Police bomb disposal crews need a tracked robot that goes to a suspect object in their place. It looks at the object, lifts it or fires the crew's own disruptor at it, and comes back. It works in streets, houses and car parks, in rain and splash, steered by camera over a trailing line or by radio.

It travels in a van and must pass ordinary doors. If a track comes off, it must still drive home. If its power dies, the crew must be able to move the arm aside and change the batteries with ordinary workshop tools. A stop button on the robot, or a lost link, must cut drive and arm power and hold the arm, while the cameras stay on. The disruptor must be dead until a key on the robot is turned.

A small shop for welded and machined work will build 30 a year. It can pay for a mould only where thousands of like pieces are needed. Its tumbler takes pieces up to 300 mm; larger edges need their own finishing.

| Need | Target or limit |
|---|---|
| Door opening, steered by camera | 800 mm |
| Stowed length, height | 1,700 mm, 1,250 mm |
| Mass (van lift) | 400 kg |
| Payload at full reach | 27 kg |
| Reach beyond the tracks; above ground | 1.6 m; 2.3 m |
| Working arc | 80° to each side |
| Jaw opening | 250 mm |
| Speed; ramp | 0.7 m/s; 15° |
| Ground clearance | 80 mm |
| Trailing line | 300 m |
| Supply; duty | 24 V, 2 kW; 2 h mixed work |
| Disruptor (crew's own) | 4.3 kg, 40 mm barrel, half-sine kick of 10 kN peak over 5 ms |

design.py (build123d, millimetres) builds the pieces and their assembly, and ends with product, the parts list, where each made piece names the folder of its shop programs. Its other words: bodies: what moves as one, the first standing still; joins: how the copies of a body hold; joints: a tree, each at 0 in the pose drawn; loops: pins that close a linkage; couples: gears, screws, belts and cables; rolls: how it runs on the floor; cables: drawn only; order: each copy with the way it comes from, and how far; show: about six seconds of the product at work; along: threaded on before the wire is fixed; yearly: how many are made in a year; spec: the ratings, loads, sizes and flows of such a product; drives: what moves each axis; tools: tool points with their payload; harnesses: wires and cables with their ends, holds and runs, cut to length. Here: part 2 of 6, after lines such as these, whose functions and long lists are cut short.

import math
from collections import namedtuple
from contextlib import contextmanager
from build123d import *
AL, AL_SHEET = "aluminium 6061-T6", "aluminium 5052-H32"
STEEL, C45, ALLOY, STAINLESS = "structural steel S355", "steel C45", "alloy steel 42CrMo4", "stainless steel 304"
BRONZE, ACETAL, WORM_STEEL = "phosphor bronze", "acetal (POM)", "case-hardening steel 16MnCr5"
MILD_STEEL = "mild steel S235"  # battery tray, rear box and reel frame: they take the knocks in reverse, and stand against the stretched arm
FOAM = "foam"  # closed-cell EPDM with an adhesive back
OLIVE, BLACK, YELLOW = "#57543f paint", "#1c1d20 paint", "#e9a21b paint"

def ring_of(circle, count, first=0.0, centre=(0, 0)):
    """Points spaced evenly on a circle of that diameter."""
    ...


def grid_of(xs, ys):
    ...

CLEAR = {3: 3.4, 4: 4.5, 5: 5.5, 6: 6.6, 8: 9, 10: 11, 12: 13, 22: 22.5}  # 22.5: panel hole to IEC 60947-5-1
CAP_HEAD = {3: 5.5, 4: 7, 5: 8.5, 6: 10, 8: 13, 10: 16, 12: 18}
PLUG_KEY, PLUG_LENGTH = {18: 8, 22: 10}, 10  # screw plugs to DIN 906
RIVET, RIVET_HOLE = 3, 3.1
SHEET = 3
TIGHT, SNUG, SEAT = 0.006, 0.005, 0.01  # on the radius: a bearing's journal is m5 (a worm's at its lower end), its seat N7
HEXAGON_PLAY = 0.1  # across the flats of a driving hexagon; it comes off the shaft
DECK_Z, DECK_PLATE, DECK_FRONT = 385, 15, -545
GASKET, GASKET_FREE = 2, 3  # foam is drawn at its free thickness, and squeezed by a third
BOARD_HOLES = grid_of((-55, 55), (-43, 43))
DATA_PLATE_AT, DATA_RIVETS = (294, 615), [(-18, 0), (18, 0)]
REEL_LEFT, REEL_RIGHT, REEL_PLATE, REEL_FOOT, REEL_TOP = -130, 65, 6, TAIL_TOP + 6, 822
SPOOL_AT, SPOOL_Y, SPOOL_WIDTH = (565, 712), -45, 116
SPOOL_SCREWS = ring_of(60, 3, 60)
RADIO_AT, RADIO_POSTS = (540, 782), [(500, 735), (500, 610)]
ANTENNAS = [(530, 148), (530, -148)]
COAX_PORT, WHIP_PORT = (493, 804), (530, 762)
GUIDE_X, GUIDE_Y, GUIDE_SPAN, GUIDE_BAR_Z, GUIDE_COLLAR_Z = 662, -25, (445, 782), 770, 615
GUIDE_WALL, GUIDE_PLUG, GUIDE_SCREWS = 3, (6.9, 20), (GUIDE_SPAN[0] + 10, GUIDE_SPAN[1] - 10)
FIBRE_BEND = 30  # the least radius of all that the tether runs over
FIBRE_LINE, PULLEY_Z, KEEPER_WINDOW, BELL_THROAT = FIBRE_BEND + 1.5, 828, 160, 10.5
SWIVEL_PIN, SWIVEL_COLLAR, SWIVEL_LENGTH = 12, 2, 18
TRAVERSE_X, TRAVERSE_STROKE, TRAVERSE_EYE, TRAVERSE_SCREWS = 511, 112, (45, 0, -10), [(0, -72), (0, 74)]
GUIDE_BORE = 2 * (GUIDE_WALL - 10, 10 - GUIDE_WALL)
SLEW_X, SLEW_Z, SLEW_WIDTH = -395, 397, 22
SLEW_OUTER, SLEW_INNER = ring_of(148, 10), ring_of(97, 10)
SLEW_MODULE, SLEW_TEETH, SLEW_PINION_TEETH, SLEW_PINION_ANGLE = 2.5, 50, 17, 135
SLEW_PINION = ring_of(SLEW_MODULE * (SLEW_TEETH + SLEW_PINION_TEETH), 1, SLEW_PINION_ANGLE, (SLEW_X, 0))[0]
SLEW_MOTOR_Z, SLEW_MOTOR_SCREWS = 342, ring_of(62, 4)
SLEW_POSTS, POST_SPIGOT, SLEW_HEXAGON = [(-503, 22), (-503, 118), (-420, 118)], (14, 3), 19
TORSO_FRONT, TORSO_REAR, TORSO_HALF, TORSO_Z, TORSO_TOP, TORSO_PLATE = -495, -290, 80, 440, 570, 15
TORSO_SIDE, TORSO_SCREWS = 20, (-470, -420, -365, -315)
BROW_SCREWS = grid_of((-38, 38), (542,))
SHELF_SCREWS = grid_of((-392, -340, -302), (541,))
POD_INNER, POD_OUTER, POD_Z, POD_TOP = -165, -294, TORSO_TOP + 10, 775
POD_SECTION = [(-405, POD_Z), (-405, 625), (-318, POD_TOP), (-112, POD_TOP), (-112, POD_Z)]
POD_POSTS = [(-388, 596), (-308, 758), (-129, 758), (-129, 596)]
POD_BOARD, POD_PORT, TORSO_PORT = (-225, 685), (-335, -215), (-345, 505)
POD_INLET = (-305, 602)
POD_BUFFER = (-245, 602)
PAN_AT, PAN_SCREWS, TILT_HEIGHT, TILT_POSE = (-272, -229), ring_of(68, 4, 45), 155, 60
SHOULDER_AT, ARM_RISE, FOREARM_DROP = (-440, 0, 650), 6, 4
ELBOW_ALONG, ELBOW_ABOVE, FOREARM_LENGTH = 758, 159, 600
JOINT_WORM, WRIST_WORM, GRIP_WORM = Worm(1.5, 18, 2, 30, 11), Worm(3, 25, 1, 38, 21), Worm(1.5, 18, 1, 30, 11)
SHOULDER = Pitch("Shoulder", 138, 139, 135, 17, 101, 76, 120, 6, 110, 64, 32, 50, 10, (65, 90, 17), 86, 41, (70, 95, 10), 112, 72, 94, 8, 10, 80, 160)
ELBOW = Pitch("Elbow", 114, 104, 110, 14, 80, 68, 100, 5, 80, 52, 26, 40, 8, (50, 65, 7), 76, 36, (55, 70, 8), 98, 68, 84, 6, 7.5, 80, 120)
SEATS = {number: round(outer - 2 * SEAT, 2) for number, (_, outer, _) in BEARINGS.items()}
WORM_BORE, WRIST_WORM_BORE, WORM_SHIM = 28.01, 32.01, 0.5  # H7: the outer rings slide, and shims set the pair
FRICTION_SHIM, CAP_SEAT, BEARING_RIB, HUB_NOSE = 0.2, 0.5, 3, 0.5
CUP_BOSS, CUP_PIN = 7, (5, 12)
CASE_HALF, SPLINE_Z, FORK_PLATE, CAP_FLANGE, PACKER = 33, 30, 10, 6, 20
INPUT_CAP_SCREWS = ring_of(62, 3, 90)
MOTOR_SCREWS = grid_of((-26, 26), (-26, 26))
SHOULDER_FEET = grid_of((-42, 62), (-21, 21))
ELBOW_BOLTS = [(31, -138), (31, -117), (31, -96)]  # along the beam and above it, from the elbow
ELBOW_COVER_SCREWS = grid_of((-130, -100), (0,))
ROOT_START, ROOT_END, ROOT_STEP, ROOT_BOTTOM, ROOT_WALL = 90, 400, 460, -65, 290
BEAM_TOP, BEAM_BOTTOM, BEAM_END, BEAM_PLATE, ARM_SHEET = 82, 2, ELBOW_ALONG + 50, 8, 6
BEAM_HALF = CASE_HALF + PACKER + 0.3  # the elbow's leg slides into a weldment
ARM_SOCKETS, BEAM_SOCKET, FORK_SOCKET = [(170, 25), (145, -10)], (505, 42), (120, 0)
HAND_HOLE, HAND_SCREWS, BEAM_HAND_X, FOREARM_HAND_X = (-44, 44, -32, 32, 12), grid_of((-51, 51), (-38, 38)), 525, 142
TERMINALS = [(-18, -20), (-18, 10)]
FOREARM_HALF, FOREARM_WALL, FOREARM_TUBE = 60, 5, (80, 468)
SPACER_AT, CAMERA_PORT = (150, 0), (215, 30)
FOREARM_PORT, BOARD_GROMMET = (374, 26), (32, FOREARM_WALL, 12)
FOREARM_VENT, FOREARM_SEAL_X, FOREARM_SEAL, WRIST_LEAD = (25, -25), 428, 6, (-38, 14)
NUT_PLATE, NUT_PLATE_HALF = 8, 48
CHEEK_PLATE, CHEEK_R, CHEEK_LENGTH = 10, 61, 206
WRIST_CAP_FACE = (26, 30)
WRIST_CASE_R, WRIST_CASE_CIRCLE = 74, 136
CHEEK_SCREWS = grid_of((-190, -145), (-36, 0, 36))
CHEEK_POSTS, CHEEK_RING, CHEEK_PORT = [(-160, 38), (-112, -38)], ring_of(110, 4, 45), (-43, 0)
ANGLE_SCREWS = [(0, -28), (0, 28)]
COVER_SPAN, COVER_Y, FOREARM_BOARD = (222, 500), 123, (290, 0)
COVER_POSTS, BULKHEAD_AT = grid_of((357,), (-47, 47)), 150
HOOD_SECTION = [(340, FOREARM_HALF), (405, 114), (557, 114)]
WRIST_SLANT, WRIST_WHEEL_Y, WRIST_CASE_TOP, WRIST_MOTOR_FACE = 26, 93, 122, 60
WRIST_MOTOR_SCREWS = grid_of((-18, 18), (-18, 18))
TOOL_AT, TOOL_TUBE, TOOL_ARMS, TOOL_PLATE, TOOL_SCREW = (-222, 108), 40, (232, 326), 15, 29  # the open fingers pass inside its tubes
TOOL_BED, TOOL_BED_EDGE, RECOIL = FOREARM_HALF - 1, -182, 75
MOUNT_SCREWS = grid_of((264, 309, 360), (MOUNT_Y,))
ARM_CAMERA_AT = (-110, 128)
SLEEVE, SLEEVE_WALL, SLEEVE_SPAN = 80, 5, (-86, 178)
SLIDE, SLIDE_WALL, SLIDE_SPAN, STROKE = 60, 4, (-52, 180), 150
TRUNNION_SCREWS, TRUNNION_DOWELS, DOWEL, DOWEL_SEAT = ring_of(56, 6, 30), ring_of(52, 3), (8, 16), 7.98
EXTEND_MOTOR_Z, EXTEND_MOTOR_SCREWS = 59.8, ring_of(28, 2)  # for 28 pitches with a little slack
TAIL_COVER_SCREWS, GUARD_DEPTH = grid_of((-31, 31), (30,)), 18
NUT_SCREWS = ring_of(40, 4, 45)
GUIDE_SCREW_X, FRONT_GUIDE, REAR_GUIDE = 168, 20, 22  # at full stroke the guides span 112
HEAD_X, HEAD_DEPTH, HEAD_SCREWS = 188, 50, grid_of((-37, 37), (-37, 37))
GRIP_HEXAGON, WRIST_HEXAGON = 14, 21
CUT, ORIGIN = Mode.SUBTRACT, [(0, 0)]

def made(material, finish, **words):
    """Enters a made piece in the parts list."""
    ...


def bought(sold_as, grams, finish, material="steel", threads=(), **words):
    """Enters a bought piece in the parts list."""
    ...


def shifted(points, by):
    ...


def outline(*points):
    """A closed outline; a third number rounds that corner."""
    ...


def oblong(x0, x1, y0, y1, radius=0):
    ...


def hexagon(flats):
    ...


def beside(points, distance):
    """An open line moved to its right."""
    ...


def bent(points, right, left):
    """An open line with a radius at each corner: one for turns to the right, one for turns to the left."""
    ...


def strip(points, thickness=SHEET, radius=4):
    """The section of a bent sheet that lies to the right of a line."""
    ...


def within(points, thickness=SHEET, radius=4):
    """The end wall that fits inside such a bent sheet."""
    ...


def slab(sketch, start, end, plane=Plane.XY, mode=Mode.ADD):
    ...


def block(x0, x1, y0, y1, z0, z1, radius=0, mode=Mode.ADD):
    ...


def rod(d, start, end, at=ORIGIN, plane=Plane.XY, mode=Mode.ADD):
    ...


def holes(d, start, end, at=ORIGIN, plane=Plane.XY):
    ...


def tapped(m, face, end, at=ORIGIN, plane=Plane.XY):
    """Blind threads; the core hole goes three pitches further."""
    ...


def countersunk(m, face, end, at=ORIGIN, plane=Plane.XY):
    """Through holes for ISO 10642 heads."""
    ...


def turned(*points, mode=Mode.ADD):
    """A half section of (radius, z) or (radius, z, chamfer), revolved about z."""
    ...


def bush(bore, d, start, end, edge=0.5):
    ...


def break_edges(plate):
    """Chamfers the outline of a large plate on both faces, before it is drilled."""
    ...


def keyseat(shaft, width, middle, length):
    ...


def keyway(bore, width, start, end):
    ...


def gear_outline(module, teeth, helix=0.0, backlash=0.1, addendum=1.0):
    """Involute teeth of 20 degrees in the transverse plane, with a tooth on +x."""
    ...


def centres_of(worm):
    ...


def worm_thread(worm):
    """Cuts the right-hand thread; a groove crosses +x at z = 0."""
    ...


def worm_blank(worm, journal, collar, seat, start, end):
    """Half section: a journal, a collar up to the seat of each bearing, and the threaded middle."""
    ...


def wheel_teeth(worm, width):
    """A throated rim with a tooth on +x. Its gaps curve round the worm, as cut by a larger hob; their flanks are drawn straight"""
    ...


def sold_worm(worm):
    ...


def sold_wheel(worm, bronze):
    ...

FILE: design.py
@made(MILD_STEEL, OLIVE)
def make_antenna_plate():
    with BuildPart() as plate:
        slab(outline((462, -168, 12), (600, -168, 12), (600, -112, 5), (520, -112, 12), (520, 45, 12), (600, 45, 5), (600, 140, 12), (560, 168, 12), (462, 168, 12)), 0, REEL_PLATE)
        break_edges(plate)
        holes(CLEAR[12], 0, REEL_PLATE, ANTENNAS)
        holes(CLEAR[4], 0, REEL_PLATE, shifted(TRAVERSE_SCREWS, (TRAVERSE_X, SPOOL_Y)))
    return plate.part


RADIO_DEPTH, WARNING_AT = 60, (107, 750)
RADIO_SECTION = shifted([(478, 0.5), (478, RADIO_DEPTH + SHEET), (606, RADIO_DEPTH + SHEET), (606, 0.5)], (0, REEL_RIGHT + REEL_PLATE))


@made(AL_SHEET, OLIVE)
def make_radio_cover():
    with BuildPart() as cover:
        slab(strip(RADIO_SECTION), 565, REEL_TOP - 0.5)
        holes(CLEAR[5], -RADIO_SECTION[1][1], SHEET - RADIO_SECTION[1][1], RADIO_POSTS, Plane.XZ)
        holes(16, -RADIO_SECTION[1][1], SHEET - RADIO_SECTION[1][1], [WHIP_PORT], Plane.XZ)
        holes(RIVET_HOLE, RADIO_SECTION[-1][0] - SHEET, RADIO_SECTION[-1][0], shifted([p[::-1] for p in DATA_RIVETS], WARNING_AT), Plane.YZ)
    return cover.part


@made(MILD_STEEL, OLIVE)
def make_guide_bar():
    with BuildPart() as bar:
        block(-10, 10, -10, 10, 0, REEL_RIGHT - REEL_LEFT)
        block(*GUIDE_BORE, 0, REEL_RIGHT - REEL_LEFT, mode=CUT)
    return bar.part


@made(MILD_STEEL, OLIVE)
def make_guide_arm():  # the fibre runs down inside it
    with BuildPart() as arm:
        block(-10, 10, -10, 10, *GUIDE_SPAN)
        block(*GUIDE_BORE, *GUIDE_SPAN, mode=CUT)
        holes(4, 0, 10, grid_of((0,), GUIDE_SCREWS), Plane.YZ)
    return arm.part


@made(MILD_STEEL, OLIVE)
def make_guide_collar():
    with BuildPart() as collar:
        block(-12.5, 12.5, -12.5, 12.5, 0, 25)
        block(-10, 10, -10, 10, 0, 25, mode=CUT)
    return collar.part


@made(AL, "#b9b6a8 anodised aluminium")
def make_bell_mouth():  # polished: the fibre trails from it in any direction as the robot turns
    (r, length), throat = GUIDE_PLUG, BELL_THROAT / 2
    lip, mouth = throat + FIBRE_BEND, -FIBRE_BEND - 8
    with BuildPart() as bell:
        turned((0, mouth), (lip + 1, mouth, 1), (lip + 1, mouth + 6, 0.5), (28, mouth + 6), (20, mouth + 14), (20, 0, 1), (r, 0), (r, length, 0.5), (0, length))
        revolve(Plane.XZ * outline((0, mouth - 1), (lip + 1, mouth - 1), (lip + 1, mouth), (throat, mouth, FIBRE_BEND), (throat, length), (0, length)), Axis.Z, mode=CUT)
    return bell.part


@made("stainless steel 303", "stainless steel")
def make_swivel_pin():
    (r, length), pin, middle = GUIDE_PLUG, SWIVEL_PIN / 2 - 0.08, SWIVEL_COLLAR + SWIVEL_LENGTH / 2
    top = SWIVEL_COLLAR + SWIVEL_LENGTH - 0.5
    with BuildPart() as pivot:
        turned((3.5, -length, 1), (r, -length, 0.5), (r, 0), (9, 0), (9, SWIVEL_COLLAR), (pin, SWIVEL_COLLAR),
               (pin, middle - 2.25), (pin - 1, middle - 2.25), (pin - 1, middle + 2.25), (pin, middle + 2.25), (pin, top, 0.5), (3.5, top, 1))
    return pivot.part


@made(ACETAL, "#d9d4c5 plastic")
def make_guide_pulley():
    with BuildPart() as pulley:
        rim = FIBRE_BEND + 5
        turned((4.1, 0, 0.3), (rim, 0, 0.5), (rim, 6), (FIBRE_BEND, 6), (FIBRE_BEND, 13.5), (rim, 13.5), (rim, 19.5, 0.5), (4.1, 19.5, 0.3))
    return pulley.part


@made(ACETAL, "#d9d4c5 plastic")
def make_pulley_keeper():  # shuts the groove all round, and swivels about the falling fibre, so that the groove points at the traverse's eye
    heel, r = GUIDE_SPAN[1] + SWIVEL_COLLAR - PULLEY_Z, FIBRE_BEND + 10
    with BuildPart() as keeper:
        slab(outline((-r, heel, r - 1), (FIBRE_LINE + 11, heel, 2), (FIBRE_LINE + 11, r, r - 1), (-r, r, r - 1)), 0, 24)
        holes(2 * FIBRE_BEND + 11, 0, 20)
        holes(CLEAR[6], 20, 24)
        holes(SWIVEL_PIN, -heel, -heel - SWIVEL_LENGTH, [(FIBRE_LINE, 10)], Plane.XZ)
        holes(7, -heel, 0, [(FIBRE_LINE, 10)], Plane.XZ)
        holes(4, FIBRE_LINE, FIBRE_LINE + 11, [(heel + SWIVEL_LENGTH / 2, 10)], Plane.YZ)  # a set screw's tip runs in the pin's groove
        holes(16, 0, r + 5, [(0, 10)], Plane.YZ.rotated((0, 0, KEEPER_WINDOW)))
    return keeper.part


CORE_SPAN = (SPOOL_Y - REEL_RIGHT + 2.3, SPOOL_Y - REEL_LEFT - 2.3)  # z points to the left, from the spool's middle
CORE_SCREW_Z, FIBRE_WAY_Z = -85, 46  # the fibre's inner end passes through core and spindle to the rotary joint


@made(ACETAL, "black plastic")
def make_spool_core():
    half, (right, left) = SPOOL_WIDTH / 2, CORE_SPAN
    with BuildPart() as core:
        turned((10.05, right, 0.5), (20, right, 1), (20, -half), (39, -half), (39, half), (20, half), (20, left, 1), (10.05, left, 0.5))
        for end in (-1, 1):
            tapped(5, end * half, end * (half - 14), SPOOL_SCREWS)
        holes(4, 0, 20, [(0, CORE_SCREW_Z)], Plane.YZ)
        holes(9, 0, 39, [(0, FIBRE_WAY_Z)], Plane.YZ)
    return core.part


@made(ACETAL, "black plastic")
def make_spool_flange():
    with BuildPart() as flange:
        rod(164, 0, 4)
        holes(40.3, 0, 4)
        holes(CLEAR[5], 0, 4, SPOOL_SCREWS)
    return flange.part


@made("stainless steel 303", "stainless steel")
def make_spool_spindle():
    right, left = SPOOL_Y - REEL_RIGHT - 5, SPOOL_Y - REEL_LEFT + 5
    with BuildPart() as spindle:
        turned((0, right), (9.97, right, 0.5), (9.97, left, 0.5), (5.1, left, 0.3), (5.1, FIBRE_WAY_Z - 6), (0, FIBRE_WAY_Z - 6))
        holes(9, 0, 10, [(0, FIBRE_WAY_Z)], Plane.YZ)
        block(-10, 10, -2.05, 2.05, right, right + 8, mode=CUT)  # for the motor's tang
        block(9, 10, -6, 6, CORE_SCREW_Z - 6, CORE_SCREW_Z + 6, mode=CUT)  # flat for the set screw
    return spindle.part


# ================================================================ J1 and torso
SLEW_FACE = (-40, -15)
SLEW_GEAR_HUB = [(31, -15), (54, -15), (54, 0, 0.5), (39.92, 0), (39.92, 5, 0.5), (31, 5, 2)]  # z from the ring's underside


@made(C45, "blackened steel")
def make_slew_gear():
    with BuildPart() as gear:
        slab(gear_outline(SLEW_MODULE, SLEW_TEETH), *SLEW_FACE)
        holes(62, *SLEW_FACE)
        turned(*SLEW_GEAR_HUB)
        holes(CLEAR[5], -40, 0, SLEW_INNER)
    return gear.part


@made(ALLOY, "blackened steel")
def make_slew_pinion():
    with BuildPart() as pinion:
        slab(gear_outline(SLEW_MODULE, SLEW_PINION_TEETH), 0, 25)
        slab(hexagon(SLEW_HEXAGON), 0, 25, mode=CUT)  # 90 MPa on the flats at peak torque
    return pinion.part


@made(AL, "aluminium")
def make_slew_motor_plate():
    with BuildPart() as plate:
        slab(outline((-515, 5, 10), (-465, -38, 10), (-440, -32, 10), (-432, 20, 20), (-406, 45, 10), (-406, 131, 10), (-515, 131, 10)), 0, 8)
        holes(36.1, 0, 8, [SLEW_PINION])
        holes(CLEAR[6], 0, 8, shifted(SLEW_MOTOR_SCREWS, SLEW_PINION))
        holes(CLEAR[8], 0, 8, SLEW_POSTS)
        holes(POST_SPIGOT[0], 8 - POST_SPIGOT[1], 8, SLEW_POSTS)
    return plate.part


@made(AL, "aluminium")
def make_slew_post():  # its spigots fix the gears' centre distance
    length, r, spigot = DECK_Z - SLEW_MOTOR_Z - 8, POST_SPIGOT[0] / 2 - 0.02, POST_SPIGOT[1] - 0.5
    with BuildPart() as post:
        turned((CLEAR[8] / 2, -spigot), (r, -spigot, 0.5), (r, 0), (11, 0, 0.5), (11, length, 0.5), (r, length), (r, length + spigot, 0.5), (CLEAR[8] / 2, length + spigot))
    return post.part


@made(C45, OLIVE)
def make_slew_stop():
    with BuildPart() as stop:
        turned((0, 0), (12, 0, 0.5), (12, 36, 1), (0, 36))
        tapped(12, 0, 23)
    return stop.part


@made(AL, OLIVE)
def make_slew_lug():
    with BuildPart() as lug:
        block(83, TORSO_REAR - SLEW_X, -10, 10, -20, 0)
    return lug.part


@made(AL, OLIVE)
def make_prop_lug():  # with the arm wound 60 degrees off the lid, the holes of the two stand 306 apart; the prop's 720 N bend a lug with 8 MPa
    with BuildPart() as lug:
        slab(outline((-15, 0), (15, 0), (15, 30, 12), (-15, 30, 12)), 0, 10)
        holes(10.5, 0, 10, [(0, 17)])
    return lug.part


@made(AL, OLIVE)
def make_turntable():
    top = TORSO_Z - SLEW_Z - SLEW_WIDTH
    with BuildPart() as table:
        turned((31, -5, 2), (39.98, -5, 0.5), (39.98, 0), (56, 0), (56, 1), (65.3, 1), (65.3, 6), (80, 6, 1), (80, top, 1), (31, top, 2))
        holes(CLEAR[5], 0, top, SLEW_INNER)
    return table.part


TORSO_WALL = (TORSO_Z + TORSO_PLATE, TORSO_TOP - TORSO_PLATE)
TORSO_SCREW_Y = TORSO_HALF - TORSO_SIDE / 2


@made(AL, OLIVE)
def make_torso_floor():
    with BuildPart() as floor:
        block(TORSO_FRONT, TORSO_REAR, -TORSO_HALF, TORSO_HALF, 0, TORSO_PLATE)
        holes(66, 0, TORSO_PLATE, [(SLEW_X, 0)])
        holes(CLEAR[5], 0, TORSO_PLATE, shifted(SLEW_INNER, (SLEW_X, 0)))
    return floor.part


def torso_side():
    block(TORSO_FRONT, TORSO_REAR, *TORSO_WALL, 0, TORSO_SIDE)
    tapped(8, -TORSO_WALL[1], 20 - TORSO_WALL[1], grid_of(TORSO_SCREWS, (TORSO_SIDE / 2,)), Plane.XZ)


@made(AL, OLIVE)
def make_torso_right():
    with BuildPart() as wall:
        torso_side()
    return wall.part


@made(AL, OLIVE)
def make_torso_left():
    with BuildPart() as wall:
        torso_side()
        holes(36, 0, TORSO_SIDE, [TORSO_PORT])
        holes(8, 0, TORSO_SIDE, SHELF_SCREWS)
    return wall.part


@made(AL, OLIVE)
def make_torso_end():
    with BuildPart() as wall:
        block(TORSO_SIDE - TORSO_HALF, TORSO_HALF - TORSO_SIDE, *TORSO_WALL, 0, TORSO_PLATE)
        holes(8, 0, TORSO_PLATE, BROW_SCREWS)
    return wall.part


@made(AL, OLIVE)
def make_torso_chin():
    with BuildPart() as chin:
        block(-TORSO_HALF, TORSO_HALF, TORSO_Z + 4, 502, 0, TORSO_PLATE, 4)
    return chin.part


@made(AL, OLIVE)
def make_shoulder_stop():
    with BuildPart() as stop:
        half = [(74, 524, 4), (74, 600, 8), (50, 600, 8), (50, 578, 6)]
        slab(outline(*half, *[(-y, z, r) for y, z, r in half[::-1]]), 0, 12)
        holes(CLEAR[8], 0, 12, BROW_SCREWS)
    return stop.part


@made(AL, OLIVE)
def make_torso_top():
    with BuildPart() as top:
        block(TORSO_FRONT, TORSO_REAR, -TORSO_HALF, TORSO_HALF + 4, 0, TORSO_PLATE, 4)
        countersunk(8, TORSO_PLATE, 0, grid_of(TORSO_SCREWS, (-TORSO_SCREW_Y, TORSO_SCREW_Y)))
        holes(CLEAR[10], 0, TORSO_PLATE, shifted(SHOULDER_FEET, SHOULDER_AT))
        holes(17, 0, 10, shifted(SHOULDER_FEET, SHOULDER_AT))
    return top.part


# ================================================================ shoulder box, which carries the camera head and the torso's board
POD_EDGE = POD_OUTER + SHEET + GASKET
POD_FACE = [(x, TORSO_TOP if z == POD_Z else z) for x, z in POD_SECTION]  # the cover reaches down over the shelf's edge


@made(AL, OLIVE)
def make_pod_shelf():
    with BuildPart() as shelf:
        slab(outline((-412, POD_EDGE, 6), (-108, POD_EDGE, 4), (-108, POD_INNER + 4, 6), (TORSO_REAR, POD_INNER + 4, 15), (TORSO_REAR, -36, 6),
                     (-398, -36, 6), (-398, POD_INNER + 4, 6), (-412, POD_INNER + 4, 6)), 0, POD_Z - TORSO_TOP)
        holes(36, 0, POD_Z - TORSO_TOP, [POD_PORT])
    return shelf.part


@made(AL, OLIVE)
def make_pod_foot():
    with BuildPart() as foot:
        block(-405, TORSO_REAR, 528, TORSO_TOP, 0, 8, 3)
        holes(CLEAR[8], 0, 8, SHELF_SCREWS)
    return foot.part


@made(AL_SHEET, OLIVE)
def make_pod_band():
    with BuildPart() as band:
        slab(strip(POD_SECTION), -POD_INNER, -POD_EDGE, Plane.XZ)
        holes(CLEAR[5], POD_TOP - SHEET, POD_TOP, shifted(PAN_SCREWS, PAN_AT))
        holes(30, POD_TOP - SHEET, POD_TOP, [PAN_AT])
        holes(CLEAR[12], POD_SECTION[0][0], POD_SECTION[0][0] + SHEET, [POD_BUFFER], Plane.YZ)
    return band.part


@made(AL, OLIVE)
def make_pod_wall():
    with BuildPart() as wall:
        slab(within(POD_SECTION), 0, 6)
        holes(5, 0, 6, POD_POSTS)
        holes(26, 0, 6, [POD_INLET])
        holes(3, 0, 6, shifted(BOARD_HOLES, POD_BOARD))
    return wall.part


@made(FOAM, "black rubber")
def make_pod_gasket():
    with BuildPart() as gasket:
        slab(within(POD_FACE, 0, 7), 0, GASKET_FREE)
        slab(within(POD_SECTION, 8), 0, GASKET_FREE, mode=CUT)
    return gasket.part


@made(AL_SHEET, OLIVE)
def make_pod_cover():
    with BuildPart() as cover:
        slab(within(POD_FACE, 0, 7), 0, SHEET)
        holes(CLEAR[5], 0, SHEET, POD_POSTS)
    return cover.part


# ================================================================ J2 and J3: z is the joint's axis, the worm lies along x below it
WORM_Y = -centres_of(JOINT_WORM)
WORM_SEAT, WORM_END = 18, 50
WORM_PORT, OIL_PLUG = 18, -38
JOINT_WORM_BLANK = worm_blank(JOINT_WORM, 12, 14, WORM_SEAT, -26, WORM_END)
WHEEL_HUB, WHEEL_FACE, WHEEL_BORE = (24, 13), 14, 15


def spline_screws(joint):
    return ring_of(joint.circle, 12, 15)


def cup_screws(joint):
    """By friction alone they carry 620 N m at the elbow and 1230 at the shoulder, where each of the two cups gives 450 and 825 at peak"""
    return ring_of(joint.hub_circle, 8, 22.5)


def cup_pins(joint):
    """Spring dowels: they clock the cup, and take up the error between its holes and the hub's"""
    return ring_of(joint.hub_circle + 4, 2)


def joint_case(joint):
    """The bores of a joint's middle housing"""
    for end in (-1, 1):
        holes(joint.spline + 0.04, end * SPLINE_Z, end * CASE_HALF)
        tapped(joint.screw, end * SPLINE_Z, end * (SPLINE_Z - 12), spline_screws(joint))
    holes(73, 24, SPLINE_Z)
    holes(52, -12, 24)
    holes(SEATS["6002"], -22, -12)
    holes(27, -SPLINE_Z, -22)
    tapped(4, 24, 16, INPUT_CAP_SCREWS)
    holes(WORM_BORE, -26, joint.motor_face, [(WORM_Y, 0)], Plane.YZ)
    holes(22, -28, -26, [(WORM_Y, 0)], Plane.YZ)
    # An anvil backs the bearing's inner ring through this port as the worm goes in; later it takes the grease, a hexagon bit or a drift
    holes(WORM_PORT, OIL_PLUG, OIL_PLUG + PLUG_LENGTH, [(WORM_Y, 0)], Plane.YZ)
    holes(19, -joint.barrel, OIL_PLUG, [(WORM_Y, 0)], Plane.YZ)
    tapped(5, joint.motor_face, joint.motor_face - 8, shifted(MOTOR_SCREWS, (WORM_Y, 0)), Plane.YZ)


@made(AL, OLIVE)
def make_shoulder_case():
    foot = TORSO_TOP - SHOULDER_AT[2]
    with BuildPart() as case:
        with BuildSketch() as side:
            Circle(SHOULDER.barrel / 2)
            add(outline((-54, foot), (SHOULDER.motor_face, foot), (SHOULDER.motor_face, 12, 10), (40, 50), (-54, 0)))
            fillet(side.vertices().filter_by(lambda v: abs(math.hypot(v.X, v.Y) - SHOULDER.barrel / 2) < 0.01), 11)
        extrude(amount=CASE_HALF, both=True)
        joint_case(SHOULDER)
        tapped(10, -foot, -foot - 18, SHOULDER_FEET, Plane.XZ)
    return case.part


@made(AL, OLIVE)
def make_elbow_case():
    leg, fitted = ELBOW_ABOVE - BEAM_BOTTOM - ARM_SHEET - 2, [(-above, along) for along, above in ELBOW_BOLTS]
    with BuildPart() as case:
        with BuildSketch() as side:
            Circle(ELBOW.barrel / 2)
            add(outline((-34, -63, 10), (ELBOW.motor_face, -63), (ELBOW.motor_face, 12, 11), (leg, 12, 3), (leg, 50, 3), (0, 50), (0, 0), (-34, 0)))
            fillet(side.vertices().filter_by(lambda v: abs(math.hypot(v.X, v.Y) - ELBOW.barrel / 2) < 0.01), 11)
        extrude(amount=CASE_HALF, both=True)
        joint_case(ELBOW)
        for end in (-1, 1):
            holes(12, end * 20.5, end * CASE_HALF, fitted)  # H7 for the fitted bolts
            tapped(10, end * 20.5, end * 3, fitted)
        tapped(5, -50, -40, [(-above, y) for above, y in ELBOW_COVER_SCREWS], Plane.XZ)
    return case.part


@bought(sold_worm(JOINT_WORM), 90, "ground steel", WORM_STEEL)
def make_joint_worm():
    with BuildPart() as worm:
        turned(*JOINT_WORM_BLANK)
        block(-7, 7, -2.05, 2.05, WORM_END - 8, WORM_END, mode=CUT)  # for the motor's tang
        slab(hexagon(6), -26, -19, mode=CUT)  # from the front, a cordless drill winds a dead robot's arm 60 degrees off the lid in 20 s
        worm_thread(JOINT_WORM)
    return worm.part


@bought(sold_wheel(JOINT_WORM, "CuSn12Ni"), 200, "bronze", BRONZE)
def make_worm_wheel():  # 285 MPa on the flanks to DIN 3996 at the shoulder's rated torque, of 520
    with BuildPart() as wheel:
        wheel_teeth(JOINT_WORM, WHEEL_FACE)
        rod(WHEEL_HUB[0], -WHEEL_HUB[1], WHEEL_HUB[1])
        holes(WHEEL_BORE + 0.02, -WHEEL_HUB[1], WHEEL_HUB[1])
        keyway(WHEEL_BORE, 5, -WHEEL_HUB[1], WHEEL_HUB[1])
    return wheel.part


@made(AL, "aluminium")
def make_worm_sleeve():
    with BuildPart() as sleeve:
        bush(23, 27.9, 26 + WORM_SHIM, 66)
    return sleeve.part


INPUT_END = 43


@made(ALLOY, "bright steel")
def make_input_shaft():
    with BuildPart() as shaft:
        turned((0, -INPUT_END), (WHEEL_BORE / 2 + TIGHT, -INPUT_END, 0.5), (WHEEL_BORE / 2 + TIGHT, INPUT_END, 0.5), (0, INPUT_END))
        for z in (-33, 0, 33):
            keyseat(WHEEL_BORE, 5, z, 16)
        for end in (-1, 1):
            tapped(5, end * INPUT_END, end * (INPUT_END - 10))
    return shaft.part


@made(AL, "aluminium")
def make_input_cap():
    with BuildPart() as cap:
        turned((16 - SEAT, 13, 0.5), (25.98, 13, 0.5), (25.98, 24), (36.3, 24), (36.3, 29, 0.3), (13.5, 29), (13.5, 22), (16 - SEAT, 22))
        countersunk(4, 29, 24, INPUT_CAP_SCREWS)
    return cap.part


def sensor_z(joint):
    return joint.cup_end + 3


def pair_end(joint):
    """Where the outer one of a hub's two bearings ends."""
    return joint.bearing_z + 2 * joint.bearing[2] + BEARING_RIB


def hub_flats(joint):
    """The journal stops short, so that the cap bears on the inner ring."""
    return pair_end(joint) - 0.3, joint.end + HUB_NOSE


def bearing_spacer(joint):
    """Ground to suit its pair, which stands back to back: it sets the preload within the barrel."""
    rod(joint.bearing[0] + 5, 0, BEARING_RIB)
    holes(joint.bearing[0] + 0.1, 0, BEARING_RIB)


def barrel(joint):
    start, (bore, outer, width), room = SPLINE_Z + joint.spline_w, joint.bearing, joint.cup / 2 + 1.5
    rib, seal = joint.bearing_z + width, joint.end - joint.seal[2] - 1
    seat, land = outer / 2 - 1.5 * SEAT, outer / 2 - 0.16 * (outer - bore)
    turned((joint.spline / 2 + 0.02, CASE_HALF + 0.5, 0.4), (joint.barrel / 2, CASE_HALF + 0.5, 0.6), (joint.barrel / 2, joint.end, 1), (joint.seal[1] / 2, joint.end, 0.6), (joint.seal[1] / 2, seal),
           (seat, seal, 0.5), (seat, rib + BEARING_RIB), (land, rib + BEARING_RIB), (land, rib), (seat, rib), (seat, joint.bearing_z, 0.5), (room, joint.bearing_z), (room, start), (joint.spline / 2 + 0.02, start))
    holes(CLEAR[joint.screw], start, joint.end, spline_screws(joint))
    holes(CAP_HEAD[joint.screw] + 0.5, joint.seat, joint.end, spline_screws(joint))
    holes(8, -joint.barrel / 2 * (joint is SHOULDER), joint.barrel / 2, [(0, sensor_z(joint))], Plane.YZ)  # for the read head and the grease plugs

def output_hub(joint):
    r, (shoulder, tip) = joint.bearing[0] / 2 + 2 * TIGHT, hub_flats(joint)
    turned((0, joint.cup_end - 5), (joint.pilot / 2 - 0.02, joint.cup_end - 5, 0.5), (joint.pilot / 2 - 0.02, joint.cup_end), (r + 3.9, joint.cup_end, 0.5), (r + 3.9, joint.bearing_z),
           (r, joint.bearing_z), (r, shoulder, 0.5), (0, shoulder))
    slab(hexagon(joint.flats - HEXAGON_PLAY), shoulder, tip)
    tapped(joint.hub_screw, joint.cup_end, joint.cup_end - CUP_BOSS + 2 * joint.hub_screw + 3, cup_screws(joint))
    floor = joint.cup_end + CUP_PIN[1] / 2 + 0.5
    holes(CUP_PIN[0], joint.cup_end, floor, cup_pins(joint))
    with Locations(*[(*p, floor) for p in cup_pins(joint)]):  # the drill's point
        Cone(CUP_PIN[0] / 2, 0, 0.3 * CUP_PIN[0], align=(Align.CENTER, Align.CENTER, Align.MIN), mode=CUT)
    tapped(10, tip, tip - 25)


def drive_cap(joint):
    """Passes through the fork plate onto the hub's hexagon; its sleeve runs in the lip seal."""
    start, face, sleeve = pair_end(joint) + 1, joint.end + 1 + FORK_PLATE - CAP_SEAT + FRICTION_SHIM, joint.seal[0] / 2
    top = joint.end + 1 + FORK_PLATE + CAP_FLANGE
    turned((0, start), (sleeve, start, 0.6), (sleeve, joint.end + 1), (joint.cap_pilot / 2 - 0.1, joint.end + 1, 0.5), (joint.cap_pilot / 2 - 0.1, face), (joint.cap / 2, face), (joint.cap / 2, top, 1),
           (27.2, top), (27.2, top - 8), (0, top - 8))
    slab(hexagon(joint.flats), start, top, mode=CUT)
    holes(joint.cap_hole, face, top, ring_of(joint.cap_circle, 8, 22.5))  # wide, so that the cap can turn by more than a tooth of the reducer


def make_friction_shim(joint):
    with BuildPart() as ring:
        rod(joint.cap, 0, FRICTION_SHIM)
        holes(joint.cap_pilot + 0.2, 0, FRICTION_SHIM)
        holes(joint.cap_hole, 0, FRICTION_SHIM, ring_of(joint.cap_circle, 8, 22.5))
    return ring.part


def strain_wave_spline(joint):
    bush(joint.cup + 0.6, joint.spline, SPLINE_Z, SPLINE_Z + joint.spline_w)
    holes(CLEAR[joint.screw], SPLINE_Z, SPLINE_Z + joint.spline_w, spline_screws(joint))


def strain_wave_cup(joint):
    r, end = joint.cup / 2, joint.cup_end
    turned((r - 1.5, SPLINE_Z + 1), (r, SPLINE_Z + 1), (r, end - 1, 4), (joint.boss / 2, end - 1), (joint.boss / 2, end), (joint.pilot / 2, end), (joint.pilot / 2, end - CUP_BOSS),
           (joint.boss / 2, end - CUP_BOSS), (joint.boss / 2, end - 2.5), (r - 1.5, end - 2.5, 3.5))
    holes(CLEAR[joint.hub_screw], end - CUP_BOSS, end, cup_screws(joint))
    holes(CUP_PIN[0], end - CUP_BOSS, end, cup_pins(joint))


def strain_wave_generator(joint):
    r, bore = joint.cup / 2 - 1.8, WHEEL_BORE / 2 + 0.01
    turned((bore, 22), (10, 22), (10, 23), (12.5, 23), (12.5, SPLINE_Z + 1), (r, SPLINE_Z + 1, 0.5), (r, INPUT_END + 1, 0.5), (bore, INPUT_END + 1))
    keyway(WHEEL_BORE, 5, 22, INPUT_END + 1)


# Each set is ordered with a bore of 15, and with two pin holes in its cup's boss
SHOULDER_SET = "strain wave reducer, high-torque cup component set 40, 160 to 1, 586 N m average, 841 peak"
ELBOW_SET = "strain wave reducer, high-torque cup component set 32, 120 to 1, 281 N m average, 459 peak"


@made(AL, OLIVE)
def make_shoulder_barrel():
    with BuildPart() as piece:
        barrel(SHOULDER)
    return piece.part


@made(ALLOY, "bright steel")
def make_shoulder_hub():
    with BuildPart() as piece:
        output_hub(SHOULDER)
    return piece.part


@made(C45, "bright steel")
def make_shoulder_spacer():
    with BuildPart() as spacer:
        bearing_spacer(SHOULDER)
    return spacer.part


@made(ALLOY, OLIVE)
def make_shoulder_cap():
    with BuildPart() as piece:
        drive_cap(SHOULDER)
    return piece.part


@bought(SHOULDER_SET, 800, "grey steel")
def make_shoulder_circular_spline():
    with BuildPart() as piece:
        strain_wave_spline(SHOULDER)
    return piece.part


@bought(SHOULDER_SET, 340, "bright steel")
def make_shoulder_flexspline():
    with BuildPart() as piece:
        strain_wave_cup(SHOULDER)
    return piece.part


@bought(SHOULDER_SET, 510, "bright steel")
def make_shoulder_wave_generator():
    with BuildPart() as piece:
        strain_wave_generator(SHOULDER)
    return piece.part


@made(AL, OLIVE)
def make_elbow_barrel():
    with BuildPart() as piece:
        barrel(ELBOW)
    return piece.part


@made(ALLOY, "bright steel")
def make_elbow_hub():
    with BuildPart() as piece:
        output_hub(ELBOW)
    return piece.part


@made(C45, "bright steel")
def make_elbow_spacer():
    with BuildPart() as spacer:
        bearing_spacer(ELBOW)
    return spacer.part


@made(ALLOY, OLIVE)
def make_elbow_cap():
    with BuildPart() as piece:
        drive_cap(ELBOW)
    return piece.part


@bought(ELBOW_SET, 420, "grey steel")
def make_elbow_circular_spline():
    with BuildPart() as piece:
        strain_wave_spline(ELBOW)
    return piece.part


@bought(ELBOW_SET, 180, "bright steel")
def make_elbow_flexspline():
    with BuildPart() as piece:
        strain_wave_cup(ELBOW)
    return piece.part


@bought(ELBOW_SET, 280, "bright steel")
def make_elbow_wave_generator():
    with BuildPart() as piece:
        strain_wave_generator(ELBOW)
    return piece.part


# ================================================================ upper arm: a weldment; x runs from the shoulder along the beam
ROOT_HALF = SHOULDER.end + 1
ROOT_INSIDE = (ROOT_BOTTOM + ARM_SHEET, BEAM_TOP - ARM_SHEET)
TAPER = Vector(ROOT_STEP - ROOT_END, BEAM_HALF + BEAM_PLATE - ROOT_HALF)


def mirrored(half):
    """An outline that is symmetric about the x axis, from its upper half."""
    return outline(*half, *[(x, -y, *rest) for x, y, *rest in half[::-1]])


def fork_eye(joint, clocking, outer_face):
    """Bored and spot-faced in line after welding, so that the cap sits square to its hub."""
    holes(joint.cap + 1, outer_face - CAP_SEAT, outer_face + CAP_SEAT)
    holes(joint.cap_pilot, 0, FORK_PLATE)
    holes(joint.cap_screw, 0, FORK_PLATE, ring_of(joint.cap_circle, 8, 22.5 + clocking))


def hand_hole(x, start, end):
    slab(Pos(x, 0) * oblong(*HAND_HOLE), start, end, mode=CUT)
    holes(4, start, end, shifted(HAND_SCREWS, (x, 0)))


def hand_cover():
    block(-58, 58, -45, 45, 0, SHEET, 6)
    holes(CLEAR[4], 0, SHEET, HAND_SCREWS)


def shoulder_fork(side):
    rod(SHOULDER.barrel, 0, FORK_PLATE)
    slab(outline((0, ROOT_BOTTOM), (ROOT_END, ROOT_BOTTOM), (ROOT_END, BEAM_TOP), (ROOT_START - 5, BEAM_TOP, 30), (-10, 68)), 0, FORK_PLATE)
    fork_eye(SHOULDER, -ARM_RISE, FORK_PLATE if side == "left" else 0)


@made(AL, OLIVE)
def make_left_shoulder_fork():
    with BuildPart() as plate:
        shoulder_fork("left")
    return plate.part


@made(AL, OLIVE)
def make_right_shoulder_fork():
    with BuildPart() as plate:
        shoulder_fork("right")
        holes(CLEAR[22], 0, FORK_PLATE, ARM_SOCKETS)
    return plate.part


@made(AL, OLIVE)
def make_arm_top():
    with BuildPart() as plate:
        slab(mirrored([(ROOT_START, ROOT_HALF), (ROOT_END, ROOT_HALF), (ROOT_STEP, BEAM_HALF + BEAM_PLATE), (ELBOW_ALONG - 66, BEAM_HALF + BEAM_PLATE)]), 0, ARM_SHEET)
    return plate.part


@made(AL, OLIVE)
def make_root_floor():
    with BuildPart() as plate:  # the notch clears the shoulder motor
        slab(mirrored([(ROOT_WALL, 52, 10), (ROOT_START, 52), (ROOT_START, ROOT_HALF), (ROOT_END, ROOT_HALF), (ROOT_STEP, BEAM_HALF + BEAM_PLATE)]), 0, ARM_SHEET)
    return plate.part


@made(AL, OLIVE)
def make_root_wall():
    with BuildPart() as wall:
        block(-ROOT_HALF, ROOT_HALF, *ROOT_INSIDE, 0, ARM_SHEET)
        block(-45, 50, 0, 66, 0, ARM_SHEET, 15, CUT)
    return wall.part


@made(AL, OLIVE)
def make_root_taper():
    with BuildPart() as plate:
        block(0, TAPER.length, ROOT_BOTTOM, BEAM_TOP, 0, ARM_SHEET)
    return plate.part


@made(AL, OLIVE)
def make_root_end():
    with BuildPart() as plate:
        block(-BEAM_HALF - BEAM_PLATE, BEAM_HALF + BEAM_PLATE, ROOT_INSIDE[0], BEAM_BOTTOM, 0, ARM_SHEET)
    return plate.part


def beam_side():
    block(ROOT_WALL + ARM_SHEET, BEAM_END, BEAM_BOTTOM, ROOT_INSIDE[1], 0, BEAM_PLATE)
    holes(12, 0, BEAM_PLATE, shifted(ELBOW_BOLTS, (ELBOW_ALONG, ELBOW_ABOVE)))


@made(AL, OLIVE)
def make_left_beam_side():
    with BuildPart() as plate:
        beam_side()
    return plate.part


@made(AL, OLIVE)
def make_right_beam_side():
    with BuildPart() as plate:
        beam_side()
        holes(CLEAR[22], 0, BEAM_PLATE, [BEAM_SOCKET])
    return plate.part


@made(AL, OLIVE)
def make_beam_floor():
    with BuildPart() as plate:
        block(ROOT_WALL + ARM_SHEET, BEAM_END, -BEAM_HALF, BEAM_HALF, 0, ARM_SHEET)
        hand_hole(BEAM_HAND_X, 0, ARM_SHEET)
    return plate.part


@made(AL_SHEET, OLIVE)
def make_beam_hatch():  # under the elbow motor's plug and the back of the beam's socket
    with BuildPart() as cover:
        hand_cover()
    return cover.part


@made(AL, OLIVE)
def make_elbow_packer():
    with BuildPart() as packer:
        block(0, 50, BEAM_BOTTOM + ARM_SHEET - ELBOW_ABOVE, ROOT_INSIDE[1] - ELBOW_ABOVE, 0, PACKER, 3)
        holes(12, 0, PACKER, ELBOW_BOLTS)
    return packer.part


@made(AL_SHEET, OLIVE)
def make_beam_cover():
    with BuildPart() as cover:
        block(BEAM_BOTTOM - ELBOW_ABOVE, ROOT_INSIDE[1] - ELBOW_ABOVE, -BEAM_HALF - BEAM_PLATE, BEAM_HALF + BEAM_PLATE, 0, SHEET, 3)
        holes(CLEAR[5], 0, SHEET, ELBOW_COVER_SCREWS)
    return cover.part


# ================================================================ forearm: x runs from the elbow to the wrist, y to the robot's left
@made(AL, OLIVE)
def make_forearm_tube():
    outer, inner = FOREARM_HALF, FOREARM_HALF - FOREARM_WALL
    with BuildPart() as tube:
        block(*FOREARM_TUBE, -outer, outer, -outer, outer)
        block(*FOREARM_TUBE, -inner, inner, -inner, inner, mode=CUT)
        holes(CLEAR[8], -outer, outer, shifted(CHEEK_SCREWS, (FOREARM_LENGTH, 0)), Plane.XZ)
        holes(3, -outer, -inner, shifted(BOARD_HOLES, FOREARM_BOARD), Plane.XZ)
        holes(40, inner, outer, [FORK_SOCKET], Plane.XZ)  # cable ways
        holes(32, -outer, -inner, [FOREARM_PORT], Plane.XZ)
        holes(18, inner, outer, [CAMERA_PORT])
        holes(5, -outer, -inner, COVER_POSTS, Plane.XZ)
        hand_hole(FOREARM_HAND_X, inner, outer)
    return tube.part


@made(AL_SHEET, OLIVE)
def make_forearm_end():  # shuts the tube at the elbow
    inner = FOREARM_HALF - FOREARM_WALL
    with BuildPart() as wall:
        block(-inner, inner, -inner, inner, 0, SHEET)
        holes(CLEAR[12], 0, SHEET, [FOREARM_VENT])
    return wall.part


@made("rubber EPDM", "black rubber")
def make_forearm_bulkhead():  # shuts the tube at the wrist; it is squeezed in round the nut plates and bonded with sealant
    inner = FOREARM_HALF - FOREARM_WALL + 0.3
    flank = [(inner, -inner), (inner, -NUT_PLATE_HALF), (inner - NUT_PLATE, -NUT_PLATE_HALF), (inner - NUT_PLATE, NUT_PLATE_HALF), (inner, NUT_PLATE_HALF), (inner, inner)]
    with BuildPart() as wall:
        slab(outline(*flank, *[(-y, -z) for y, z in flank]), 0, FOREARM_SEAL)
        holes(7, 0, FOREARM_SEAL, [WRIST_LEAD])
    return wall.part


@made(AL_SHEET, OLIVE)
def make_terminal_plate():
    with BuildPart() as cover:
        hand_cover()
        holes(CLEAR[12], 0, SHEET, TERMINALS)
    return cover.part


@made(AL, OLIVE)
def make_fork_spacer():
    with BuildPart() as spacer:
        block(-60, 60, -50, 50, 0, ELBOW.end + 1 - FOREARM_HALF)
        block(-55, 55, -45, 45, 0, ELBOW.end + 1 - FOREARM_HALF, mode=CUT)
    return spacer.part


def elbow_fork(side):
    r = ELBOW.barrel / 2
    rod(2 * r, 0, FORK_PLATE)
    slab(outline((0, -r), (216, -r, 5), (216, r, 5), (0, r)), 0, FORK_PLATE)
    fork_eye(ELBOW, 90 + FOREARM_DROP - ARM_RISE, 0 if side == "left" else FORK_PLATE)


@made(AL, OLIVE)
def make_left_elbow_fork():
    with BuildPart() as plate:
        elbow_fork("left")
    return plate.part


@made(AL, OLIVE)
def make_right_elbow_fork():
    with BuildPart() as plate:
        elbow_fork("right")
        holes(CLEAR[22], 0, FORK_PLATE, [FORK_SOCKET])
    return plate.part


HOOD_LINE = beside(HOOD_SECTION, -SHEET)


@made(AL_SHEET, OLIVE)
def make_hood_top():
    with BuildPart() as top:
        slab(strip(HOOD_LINE), -FOREARM_HALF, FOREARM_HALF, Plane.XZ)
    return top.part


@made(AL_SHEET, OLIVE)
def make_hood_side():
    with BuildPart() as side:
        slab(outline(*bent(HOOD_SECTION, 4, 4), (HOOD_SECTION[-1][0], FOREARM_HALF)), 0, SHEET)
    return side.part


@made(AL, OLIVE)
def make_tool_arm():
    cy, cz = ARM_CAMERA_AT
    with BuildPart() as arm:
        slab(outline((-FOREARM_HALF, -10), (-FOREARM_HALF, 55), (cy + 22, 80, 10), (cy + 22, cz + 22, 10), (cy - 22, cz + 22, 10), (cy - 22, TOOL_BED, 8), (TOOL_BED_EDGE, TOOL_BED), (TOOL_BED_EDGE, TOOL_BED - 24, 10)), 0, TOOL_PLATE)
        holes(CLEAR[12], 0, TOOL_PLATE, [ARM_CAMERA_AT])
    return arm.part


@made(AL, OLIVE)
def make_tool_web():  # with the gusset it carries the recoil mount, and leads its force into the tube's roof
    with BuildPart() as web:
        block(TOOL_ARMS[0] + TOOL_PLATE, TOOL_ARMS[1], TOOL_BED_EDGE, -FOREARM_HALF, -ARM_SHEET, 0)
        holes(CLEAR[8], -ARM_SHEET, 0, MOUNT_SCREWS[:2])
    return web.part


@made(AL, OLIVE)
def make_tool_gusset():
    x, y = TOOL_ARMS[1] + TOOL_PLATE, TOOL_BED_EDGE
    with BuildPart() as gusset:
        slab(outline((x, -FOREARM_HALF), (x, y), (x + 30, y), (x + 100, -FOREARM_HALF - 10), (x + 100, -FOREARM_HALF)), -ARM_SHEET, 0)
        holes(CLEAR[8], -ARM_SHEET, 0, MOUNT_SCREWS[2:])
    return gusset.part


@made(AL, BLACK)
def make_tool_clamp():
    with BuildPart() as clamp:
        slab(outline((-40, 1), (40, 1), (40, 17, 3), (22, 17), (14, 29, 6), (-14, 29, 6), (-22, 17), (-40, 17, 3)), 0, TOOL_PLATE)
        holes(TOOL_TUBE, 0, TOOL_PLATE)
        holes(CLEAR[6], -17, 0, grid_of((-TOOL_SCREW, TOOL_SCREW), (TOOL_PLATE / 2,)), Plane.XZ)
    return clamp.part


COVER_SECTION = [(FOREARM_HALF + GASKET, FOREARM_HALF), (COVER_Y, FOREARM_HALF), (COVER_Y, -FOREARM_HALF), (FOREARM_HALF + GASKET, -FOREARM_HALF)]


@made(AL_SHEET, OLIVE)
def make_forearm_cover():
    with BuildPart() as cover:
        slab(strip(COVER_SECTION), *COVER_SPAN, Plane.YZ)
        holes(CLEAR[5], -COVER_Y, SHEET - COVER_Y, COVER_POSTS + shifted(CHEEK_POSTS, (FOREARM_LENGTH, 0)), Plane.XZ)
    return cover.part


@made(AL_SHEET, OLIVE)
def make_forearm_cover_end():
    with BuildPart() as end:
        slab(within(COVER_SECTION), 0, SHEET)
    return end.part


@made(FOAM, "black rubber")
def make_forearm_gasket():
    with BuildPart() as gasket:
        block(COVER_SPAN[0], FOREARM_TUBE[1], -FOREARM_HALF, FOREARM_HALF, 0, GASKET_FREE)
        block(COVER_SPAN[0] + 7, FOREARM_TUBE[1], 7 - FOREARM_HALF, FOREARM_HALF - 7, 0, GASKET_FREE, mode=CUT)
        block(FOREARM_LENGTH - CHEEK_LENGTH, FOREARM_TUBE[1], SHEET - FOREARM_HALF, FOREARM_HALF - SHEET, 0, GASKET_FREE, mode=CUT)
    return gasket.part


@made("rubber EPDM", "black rubber")
def make_cover_bulkhead():  # sits on the wrist motor and shuts the cover's wrist end; the cover squeezes its rim
    slant, thickness = math.radians(WRIST_SLANT), 5
    axis = centres_of(WRIST_WORM) * math.cos(slant) - BULKHEAD_AT * math.sin(slant)
    reach = FOREARM_HALF - SHEET + 1 - thickness / 2 * math.sin(slant)
    low, high = [(side * reach - axis) / math.cos(slant) for side in (-1, 1)]
    foot, roof = FOREARM_HALF + CHEEK_PLATE - WRIST_WHEEL_Y, COVER_Y - SHEET + 0.7 - WRIST_WHEEL_Y
    with BuildPart() as wall:
        slab(outline((low, foot), (high, foot), (high, roof, 4), (low, roof, 4)), -thickness / 2, thickness / 2)
        holes(39.4, -thickness, thickness)
    return wall.part


def cheek(radius, half, corner):
    rod(2 * radius, 0, CHEEK_PLATE)
    block(-CHEEK_LENGTH, 0, -half, half, 0, CHEEK_PLATE, corner)
    holes(36, 0, CHEEK_PLATE)
    holes(SEATS["6905"], 0, 7)
    countersunk(8, CHEEK_PLATE, 0, CHEEK_SCREWS)


@made(AL, OLIVE)
def make_wrist_cheek():
    with BuildPart() as plate:
        cheek(CHEEK_R, 50, 6)
        holes(5, 0, CHEEK_PLATE, CHEEK_RING)
        holes(4, 0, CHEEK_PLATE, ANGLE_SCREWS)
        holes(11, 0, CHEEK_PLATE, [CHEEK_PORT])
    return plate.part


@made(AL, OLIVE)
def make_drive_cheek():  # fills the forearm cover's width
    with BuildPart() as plate:
        cheek(WRIST_CASE_R, FOREARM_HALF - SHEET - 0.3, 1)
        holes(5, 0, CHEEK_PLATE, [Vector(p).rotate(Axis.Z, 180 - WRIST_SLANT) for p in CASE_SCREWS] + [(x, -z) for x, z in CHEEK_POSTS])
    return plate.part


@made(STEEL, "zinc steel")
def make_cheek_nut_plate():
    with BuildPart() as plate:
        block(-203, -132, -NUT_PLATE_HALF, NUT_PLATE_HALF, 0, NUT_PLATE, 6)
        holes(8, 0, NUT_PLATE, CHEEK_SCREWS)
    return plate.part


# ================================================================ J4: z is the pitch axis from the wheel's middle, the worm lies along x above it
WRIST_WORM_Y = centres_of(WRIST_WORM)
CASE_SPAN = (FOREARM_HALF + CHEEK_PLATE - WRIST_WHEEL_Y, WRIST_CASE_TOP - WRIST_WHEEL_Y)
CASE_SCREWS = [p for p in ring_of(WRIST_CASE_CIRCLE, 8, WRIST_SLANT) if p[1] < 35]
WRIST_SEAT, WRIST_WORM_END, WRIST_CASE_END, WRIST_PORT = 32, WRIST_MOTOR_FACE - 4, -51, 22
OUTBOARD_BORE = 52.01  # H7: the case slides over the bearing on the trunnion's tip
WRIST_WORM_BLANK = worm_blank(WRIST_WORM, 15, 17.4, WRIST_SEAT, -WRIST_SEAT - 9, WRIST_WORM_END)
WRIST_WHEEL_HUB, WRIST_WHEEL_FACE = (34, -26), 20


@made(AL, OLIVE)
def make_wrist_case():
    with BuildPart() as case:
        with BuildSketch(Plane.XY.offset(CASE_SPAN[0])) as side:
            Circle(WRIST_CASE_R)
            add(outline((WRIST_CASE_END, 0), (WRIST_CASE_END, 94, 12), (WRIST_MOTOR_FACE, 94), (WRIST_MOTOR_FACE, 0)))
            fillet(side.vertices().filter_by(lambda v: abs(math.hypot(v.X, v.Y) - WRIST_CASE_R) < 0.01), 8.5)
        extrude(amount=CASE_SPAN[1] - CASE_SPAN[0])
        holes(125, CASE_SPAN[0], 11)
        holes(OUTBOARD_BORE, 11, 26)  # static rating 7.8 kN, against 5.1 at peak torque
        holes(44, 26, 27)
        holes(CLEAR[5], *CASE_SPAN, CASE_SCREWS)
        holes(WRIST_WORM_BORE, -WRIST_SEAT - 9, WRIST_MOTOR_FACE, [(WRIST_WORM_Y, 0)], Plane.YZ)
        holes(25, -WRIST_SEAT - 11, -WRIST_SEAT - 9, [(WRIST_WORM_Y, 0)], Plane.YZ)
        holes(WRIST_PORT, WRIST_CASE_END, -WRIST_SEAT - 11, [(WRIST_WORM_Y, 0)], Plane.YZ)  # for the anvil behind the bearing's inner ring, for grease and for a drift
        tapped(4, WRIST_MOTOR_FACE, WRIST_MOTOR_FACE - 9, shifted(WRIST_MOTOR_SCREWS, (WRIST_WORM_Y, 0)), Plane.YZ)
    return case.part


@bought(sold_worm(WRIST_WORM), 240, "ground steel", WORM_STEEL)
def make_wrist_worm():
    with BuildPart() as worm:
        turned(*WRIST_WORM_BLANK)
        block(-8, 8, -2.55, 2.55, WRIST_WORM_END - 10, WRIST_WORM_END, mode=CUT)  # for the motor's tang
        worm_thread(WRIST_WORM)
    return worm.part


@bought(sold_wheel(WRIST_WORM, "CuAl10Fe5Ni5"), 1650, "bronze", "bronze")
def make_wrist_wheel():  # to DIN 3996 at rated torque: 450 MPa on the flanks, of 660, and 50 in the roots, of 128
    with BuildPart() as wheel:
        wheel_teeth(WRIST_WORM, WRIST_WHEEL_FACE)
        rod(WRIST_WHEEL_HUB[0], WRIST_WHEEL_HUB[1], 0)
        rod(28, 0, 10.9)  # it is shut in between the inner rings of two bearings
        slab(hexagon(WRIST_HEXAGON), WRIST_WHEEL_HUB[1], 11, mode=CUT)
    return wheel.part


@made(AL, OLIVE)
def make_wrist_cap():
    inside, top = WRIST_CAP_FACE
    with BuildPart() as cap:
        turned((50, 0), (CHEEK_R - 1, 0, 0.5), (CHEEK_R - 1, top, 1.5), (0, top), (0, inside), (50, inside))
        holes(CLEAR[5], 0, top, CHEEK_RING)
        holes(6, inside, top)
    return cap.part


PAD_TOP, TRUNNION_R = SLEEVE / 2 + 10, 12.5 + TIGHT
WRIST_FLATS = (WRIST_WHEEL_Y + WRIST_WHEEL_HUB[1], WRIST_WHEEL_Y + 11)


def trunnion(shoulder, *tip):
    turned((0, PAD_TOP - 4), (9.98, PAD_TOP - 4, 0.5), (9.98, PAD_TOP), (37, PAD_TOP, 0.5), (37, PAD_TOP + 6, 0.5), (15, PAD_TOP + 6), (15, shoulder), (TRUNNION_R, shoulder), *tip)
    countersunk(6, PAD_TOP + 6, PAD_TOP, TRUNNION_SCREWS)
    holes(DOWEL[0], PAD_TOP, PAD_TOP + 6, TRUNNION_DOWELS)  # H7


@made(ALLOY, "zinc steel")
def make_driven_trunnion():
    with BuildPart() as shaft:
        trunnion(PAD_TOP + 8, (TRUNNION_R, WRIST_FLATS[0], 0.5), (0, WRIST_FLATS[0]))
        slab(hexagon(WRIST_HEXAGON - HEXAGON_PLAY), *WRIST_FLATS)
        turned((0, WRIST_FLATS[1]), (10 + TIGHT, WRIST_FLATS[1]), (10 + TIGHT, WRIST_FLATS[1] + 15, 0.5), (0, WRIST_FLATS[1] + 15))
    return shaft.part


@made("stainless steel 316", "stainless steel")
def make_idle_trunnion():  # not magnetic, so that the whole field of the magnet in its end reaches the sensor
    with BuildPart() as shaft:
        trunnion(PAD_TOP + 7, (TRUNNION_R, 69, 0.5), (3.05, 69), (3.05, 66), (0, 66))
    return shaft.part


# ================================================================ J5: z runs along the tool from the pitch axis, y is up
@made(AL, OLIVE)
def make_wrist_sleeve():
    outer, inner = SLEEVE / 2, SLEEVE / 2 - SLEEVE_WALL
    with BuildPart() as tube:
        block(-outer, outer, -outer, outer, *SLEEVE_SPAN)
        block(-inner, inner, -inner, inner, *SLEEVE_SPAN, mode=CUT)
        for plane in (Plane.XZ, Plane.YZ):
            holes(CLEAR[4], -outer, outer, [(0, GUIDE_SCREW_X)], plane)
    return tube.part


@made(AL, OLIVE)
def make_trunnion_pad():
    with BuildPart() as pad:
        rod(74, 0, 10)
        holes(20, 0, 10)
        holes(6, 0, 10, TRUNNION_SCREWS)
        holes(DOWEL_SEAT, 0, 10, TRUNNION_DOWELS)  # a drive fit: without any friction, the peak torque presses each with 58 MPa
    return pad.part


def tail_outline():
    return outline((-40, -40, 2), (40, -40, 2), (40, 42, 6), (23, 84, 10), (-23, 84, 10), (-40, 42, 6))


@made(AL, OLIVE)
def make_sleeve_tail():
    with BuildPart() as plate:
        slab(tail_outline(), 0, 8)
        holes(12, 0, 8, [(0, 0), (0, EXTEND_MOTOR_Z)])
        countersunk(4, 0, 8, shifted(EXTEND_MOTOR_SCREWS, (0, EXTEND_MOTOR_Z)))
        holes(4, 0, 8, TAIL_COVER_SCREWS)
    return plate.part


@made(ACETAL, "black plastic")
def make_chain_guard():
    with BuildPart() as guard:
        slab(outline((-38, -26, 12), (38, -26, 12), (38, 42, 6), (26, 85, 18), (-26, 85, 18), (-38, 42, 6)), 0, GUARD_DEPTH)
        with BuildSketch():
            with Locations((0, EXTEND_MOTOR_Z / 2)):
                SlotCenterToCenter(EXTEND_MOTOR_Z, 46, rotation=90)
        extrude(amount=GUARD_DEPTH - 2, mode=CUT)  # 1.5 clear of the pins and 2.7 of the plates; the connecting link's clip faces the tail plate
        holes(CLEAR[4], 0, GUARD_DEPTH, TAIL_COVER_SCREWS)
    return guard.part


@made(AL, "#6a6a5c anodised aluminium")
def make_slide_tube():
    outer, inner = SLIDE / 2, SLIDE / 2 - SLIDE_WALL
    with BuildPart() as tube:
        block(-outer, outer, -outer, outer, *SLIDE_SPAN)
        block(-inner, inner, -inner, inner, *SLIDE_SPAN, mode=CUT)
    return tube.part


@made(AL, "#6a6a5c anodised aluminium")
def make_slide_foot():
    with BuildPart() as foot:
        block(-SLIDE / 2 + 1, SLIDE / 2 - 1, -SLIDE / 2 + 1, SLIDE / 2 - 1, 0, 10, 2)
        holes(26.5, 0, 10)
        holes(5, 0, 10, NUT_SCREWS)
    return foot.part


@made(AL, "#6a6a5c anodised aluminium")
def make_slide_flange():
    with BuildPart() as flange:
        block(-43, 46, -46, 46, 0, HEAD_X - SLIDE_SPAN[1], 5)
        holes(54, 0, HEAD_X - SLIDE_SPAN[1])
        holes(60, 5, HEAD_X - SLIDE_SPAN[1])  # clears the circlip's lugs
        holes(6, 0, HEAD_X - SLIDE_SPAN[1], HEAD_SCREWS)
    return flange.part


@made(ACETAL, "black plastic")
def make_rear_guide():  # both guides are of the PTFE-filled grade
    half = SLEEVE / 2 - SLEEVE_WALL - 0.1
    with BuildPart() as guide:
        block(-half, half, -half, half, 0, REAR_GUIDE, 3)
        holes(26.5, 0, 10)
        holes(52, 10, REAR_GUIDE)  # takes the nut's flange
        holes(CLEAR[5], 0, 10, NUT_SCREWS)
    return guide.part


@made(ACETAL, "black plastic")
def make_front_guide():
    outer, inner, half = SLEEVE / 2 - SLEEVE_WALL - 0.03, SLIDE / 2 + 0.12, FRONT_GUIDE / 2
    with BuildPart() as guide:
        block(-outer, outer, -outer, outer, -half, half, 1)
        block(-inner, inner, -inner, inner, -half, half, mode=CUT)
        holes(7, -half, half, grid_of((2 - inner, inner - 2), (2 - inner, inner - 2)))  # corner reliefs
        for plane in (Plane.XZ, Plane.YZ):
            holes(4, -outer, outer, ORIGIN, plane)
    return guide.part


@made("rubber NBR", "black rubber")
def make_slide_wiper():
    with BuildPart() as wiper:
        block(-38, 38, -38, 38, 0, 1.5, 2)
        block(-SLIDE / 2, SLIDE / 2, -SLIDE / 2, SLIDE / 2, 0, 1.5, mode=CUT)
    return wiper.part


# ================================================================ J6, in the same frame
GEAR_X = HEAD_X + 34


def head_outline():
    return outline((46, -46, 8), (46, 46, 8), (-44, 46, 8), (-97, 24, 22), (-97, -24, 22), (-44, -46, 8))
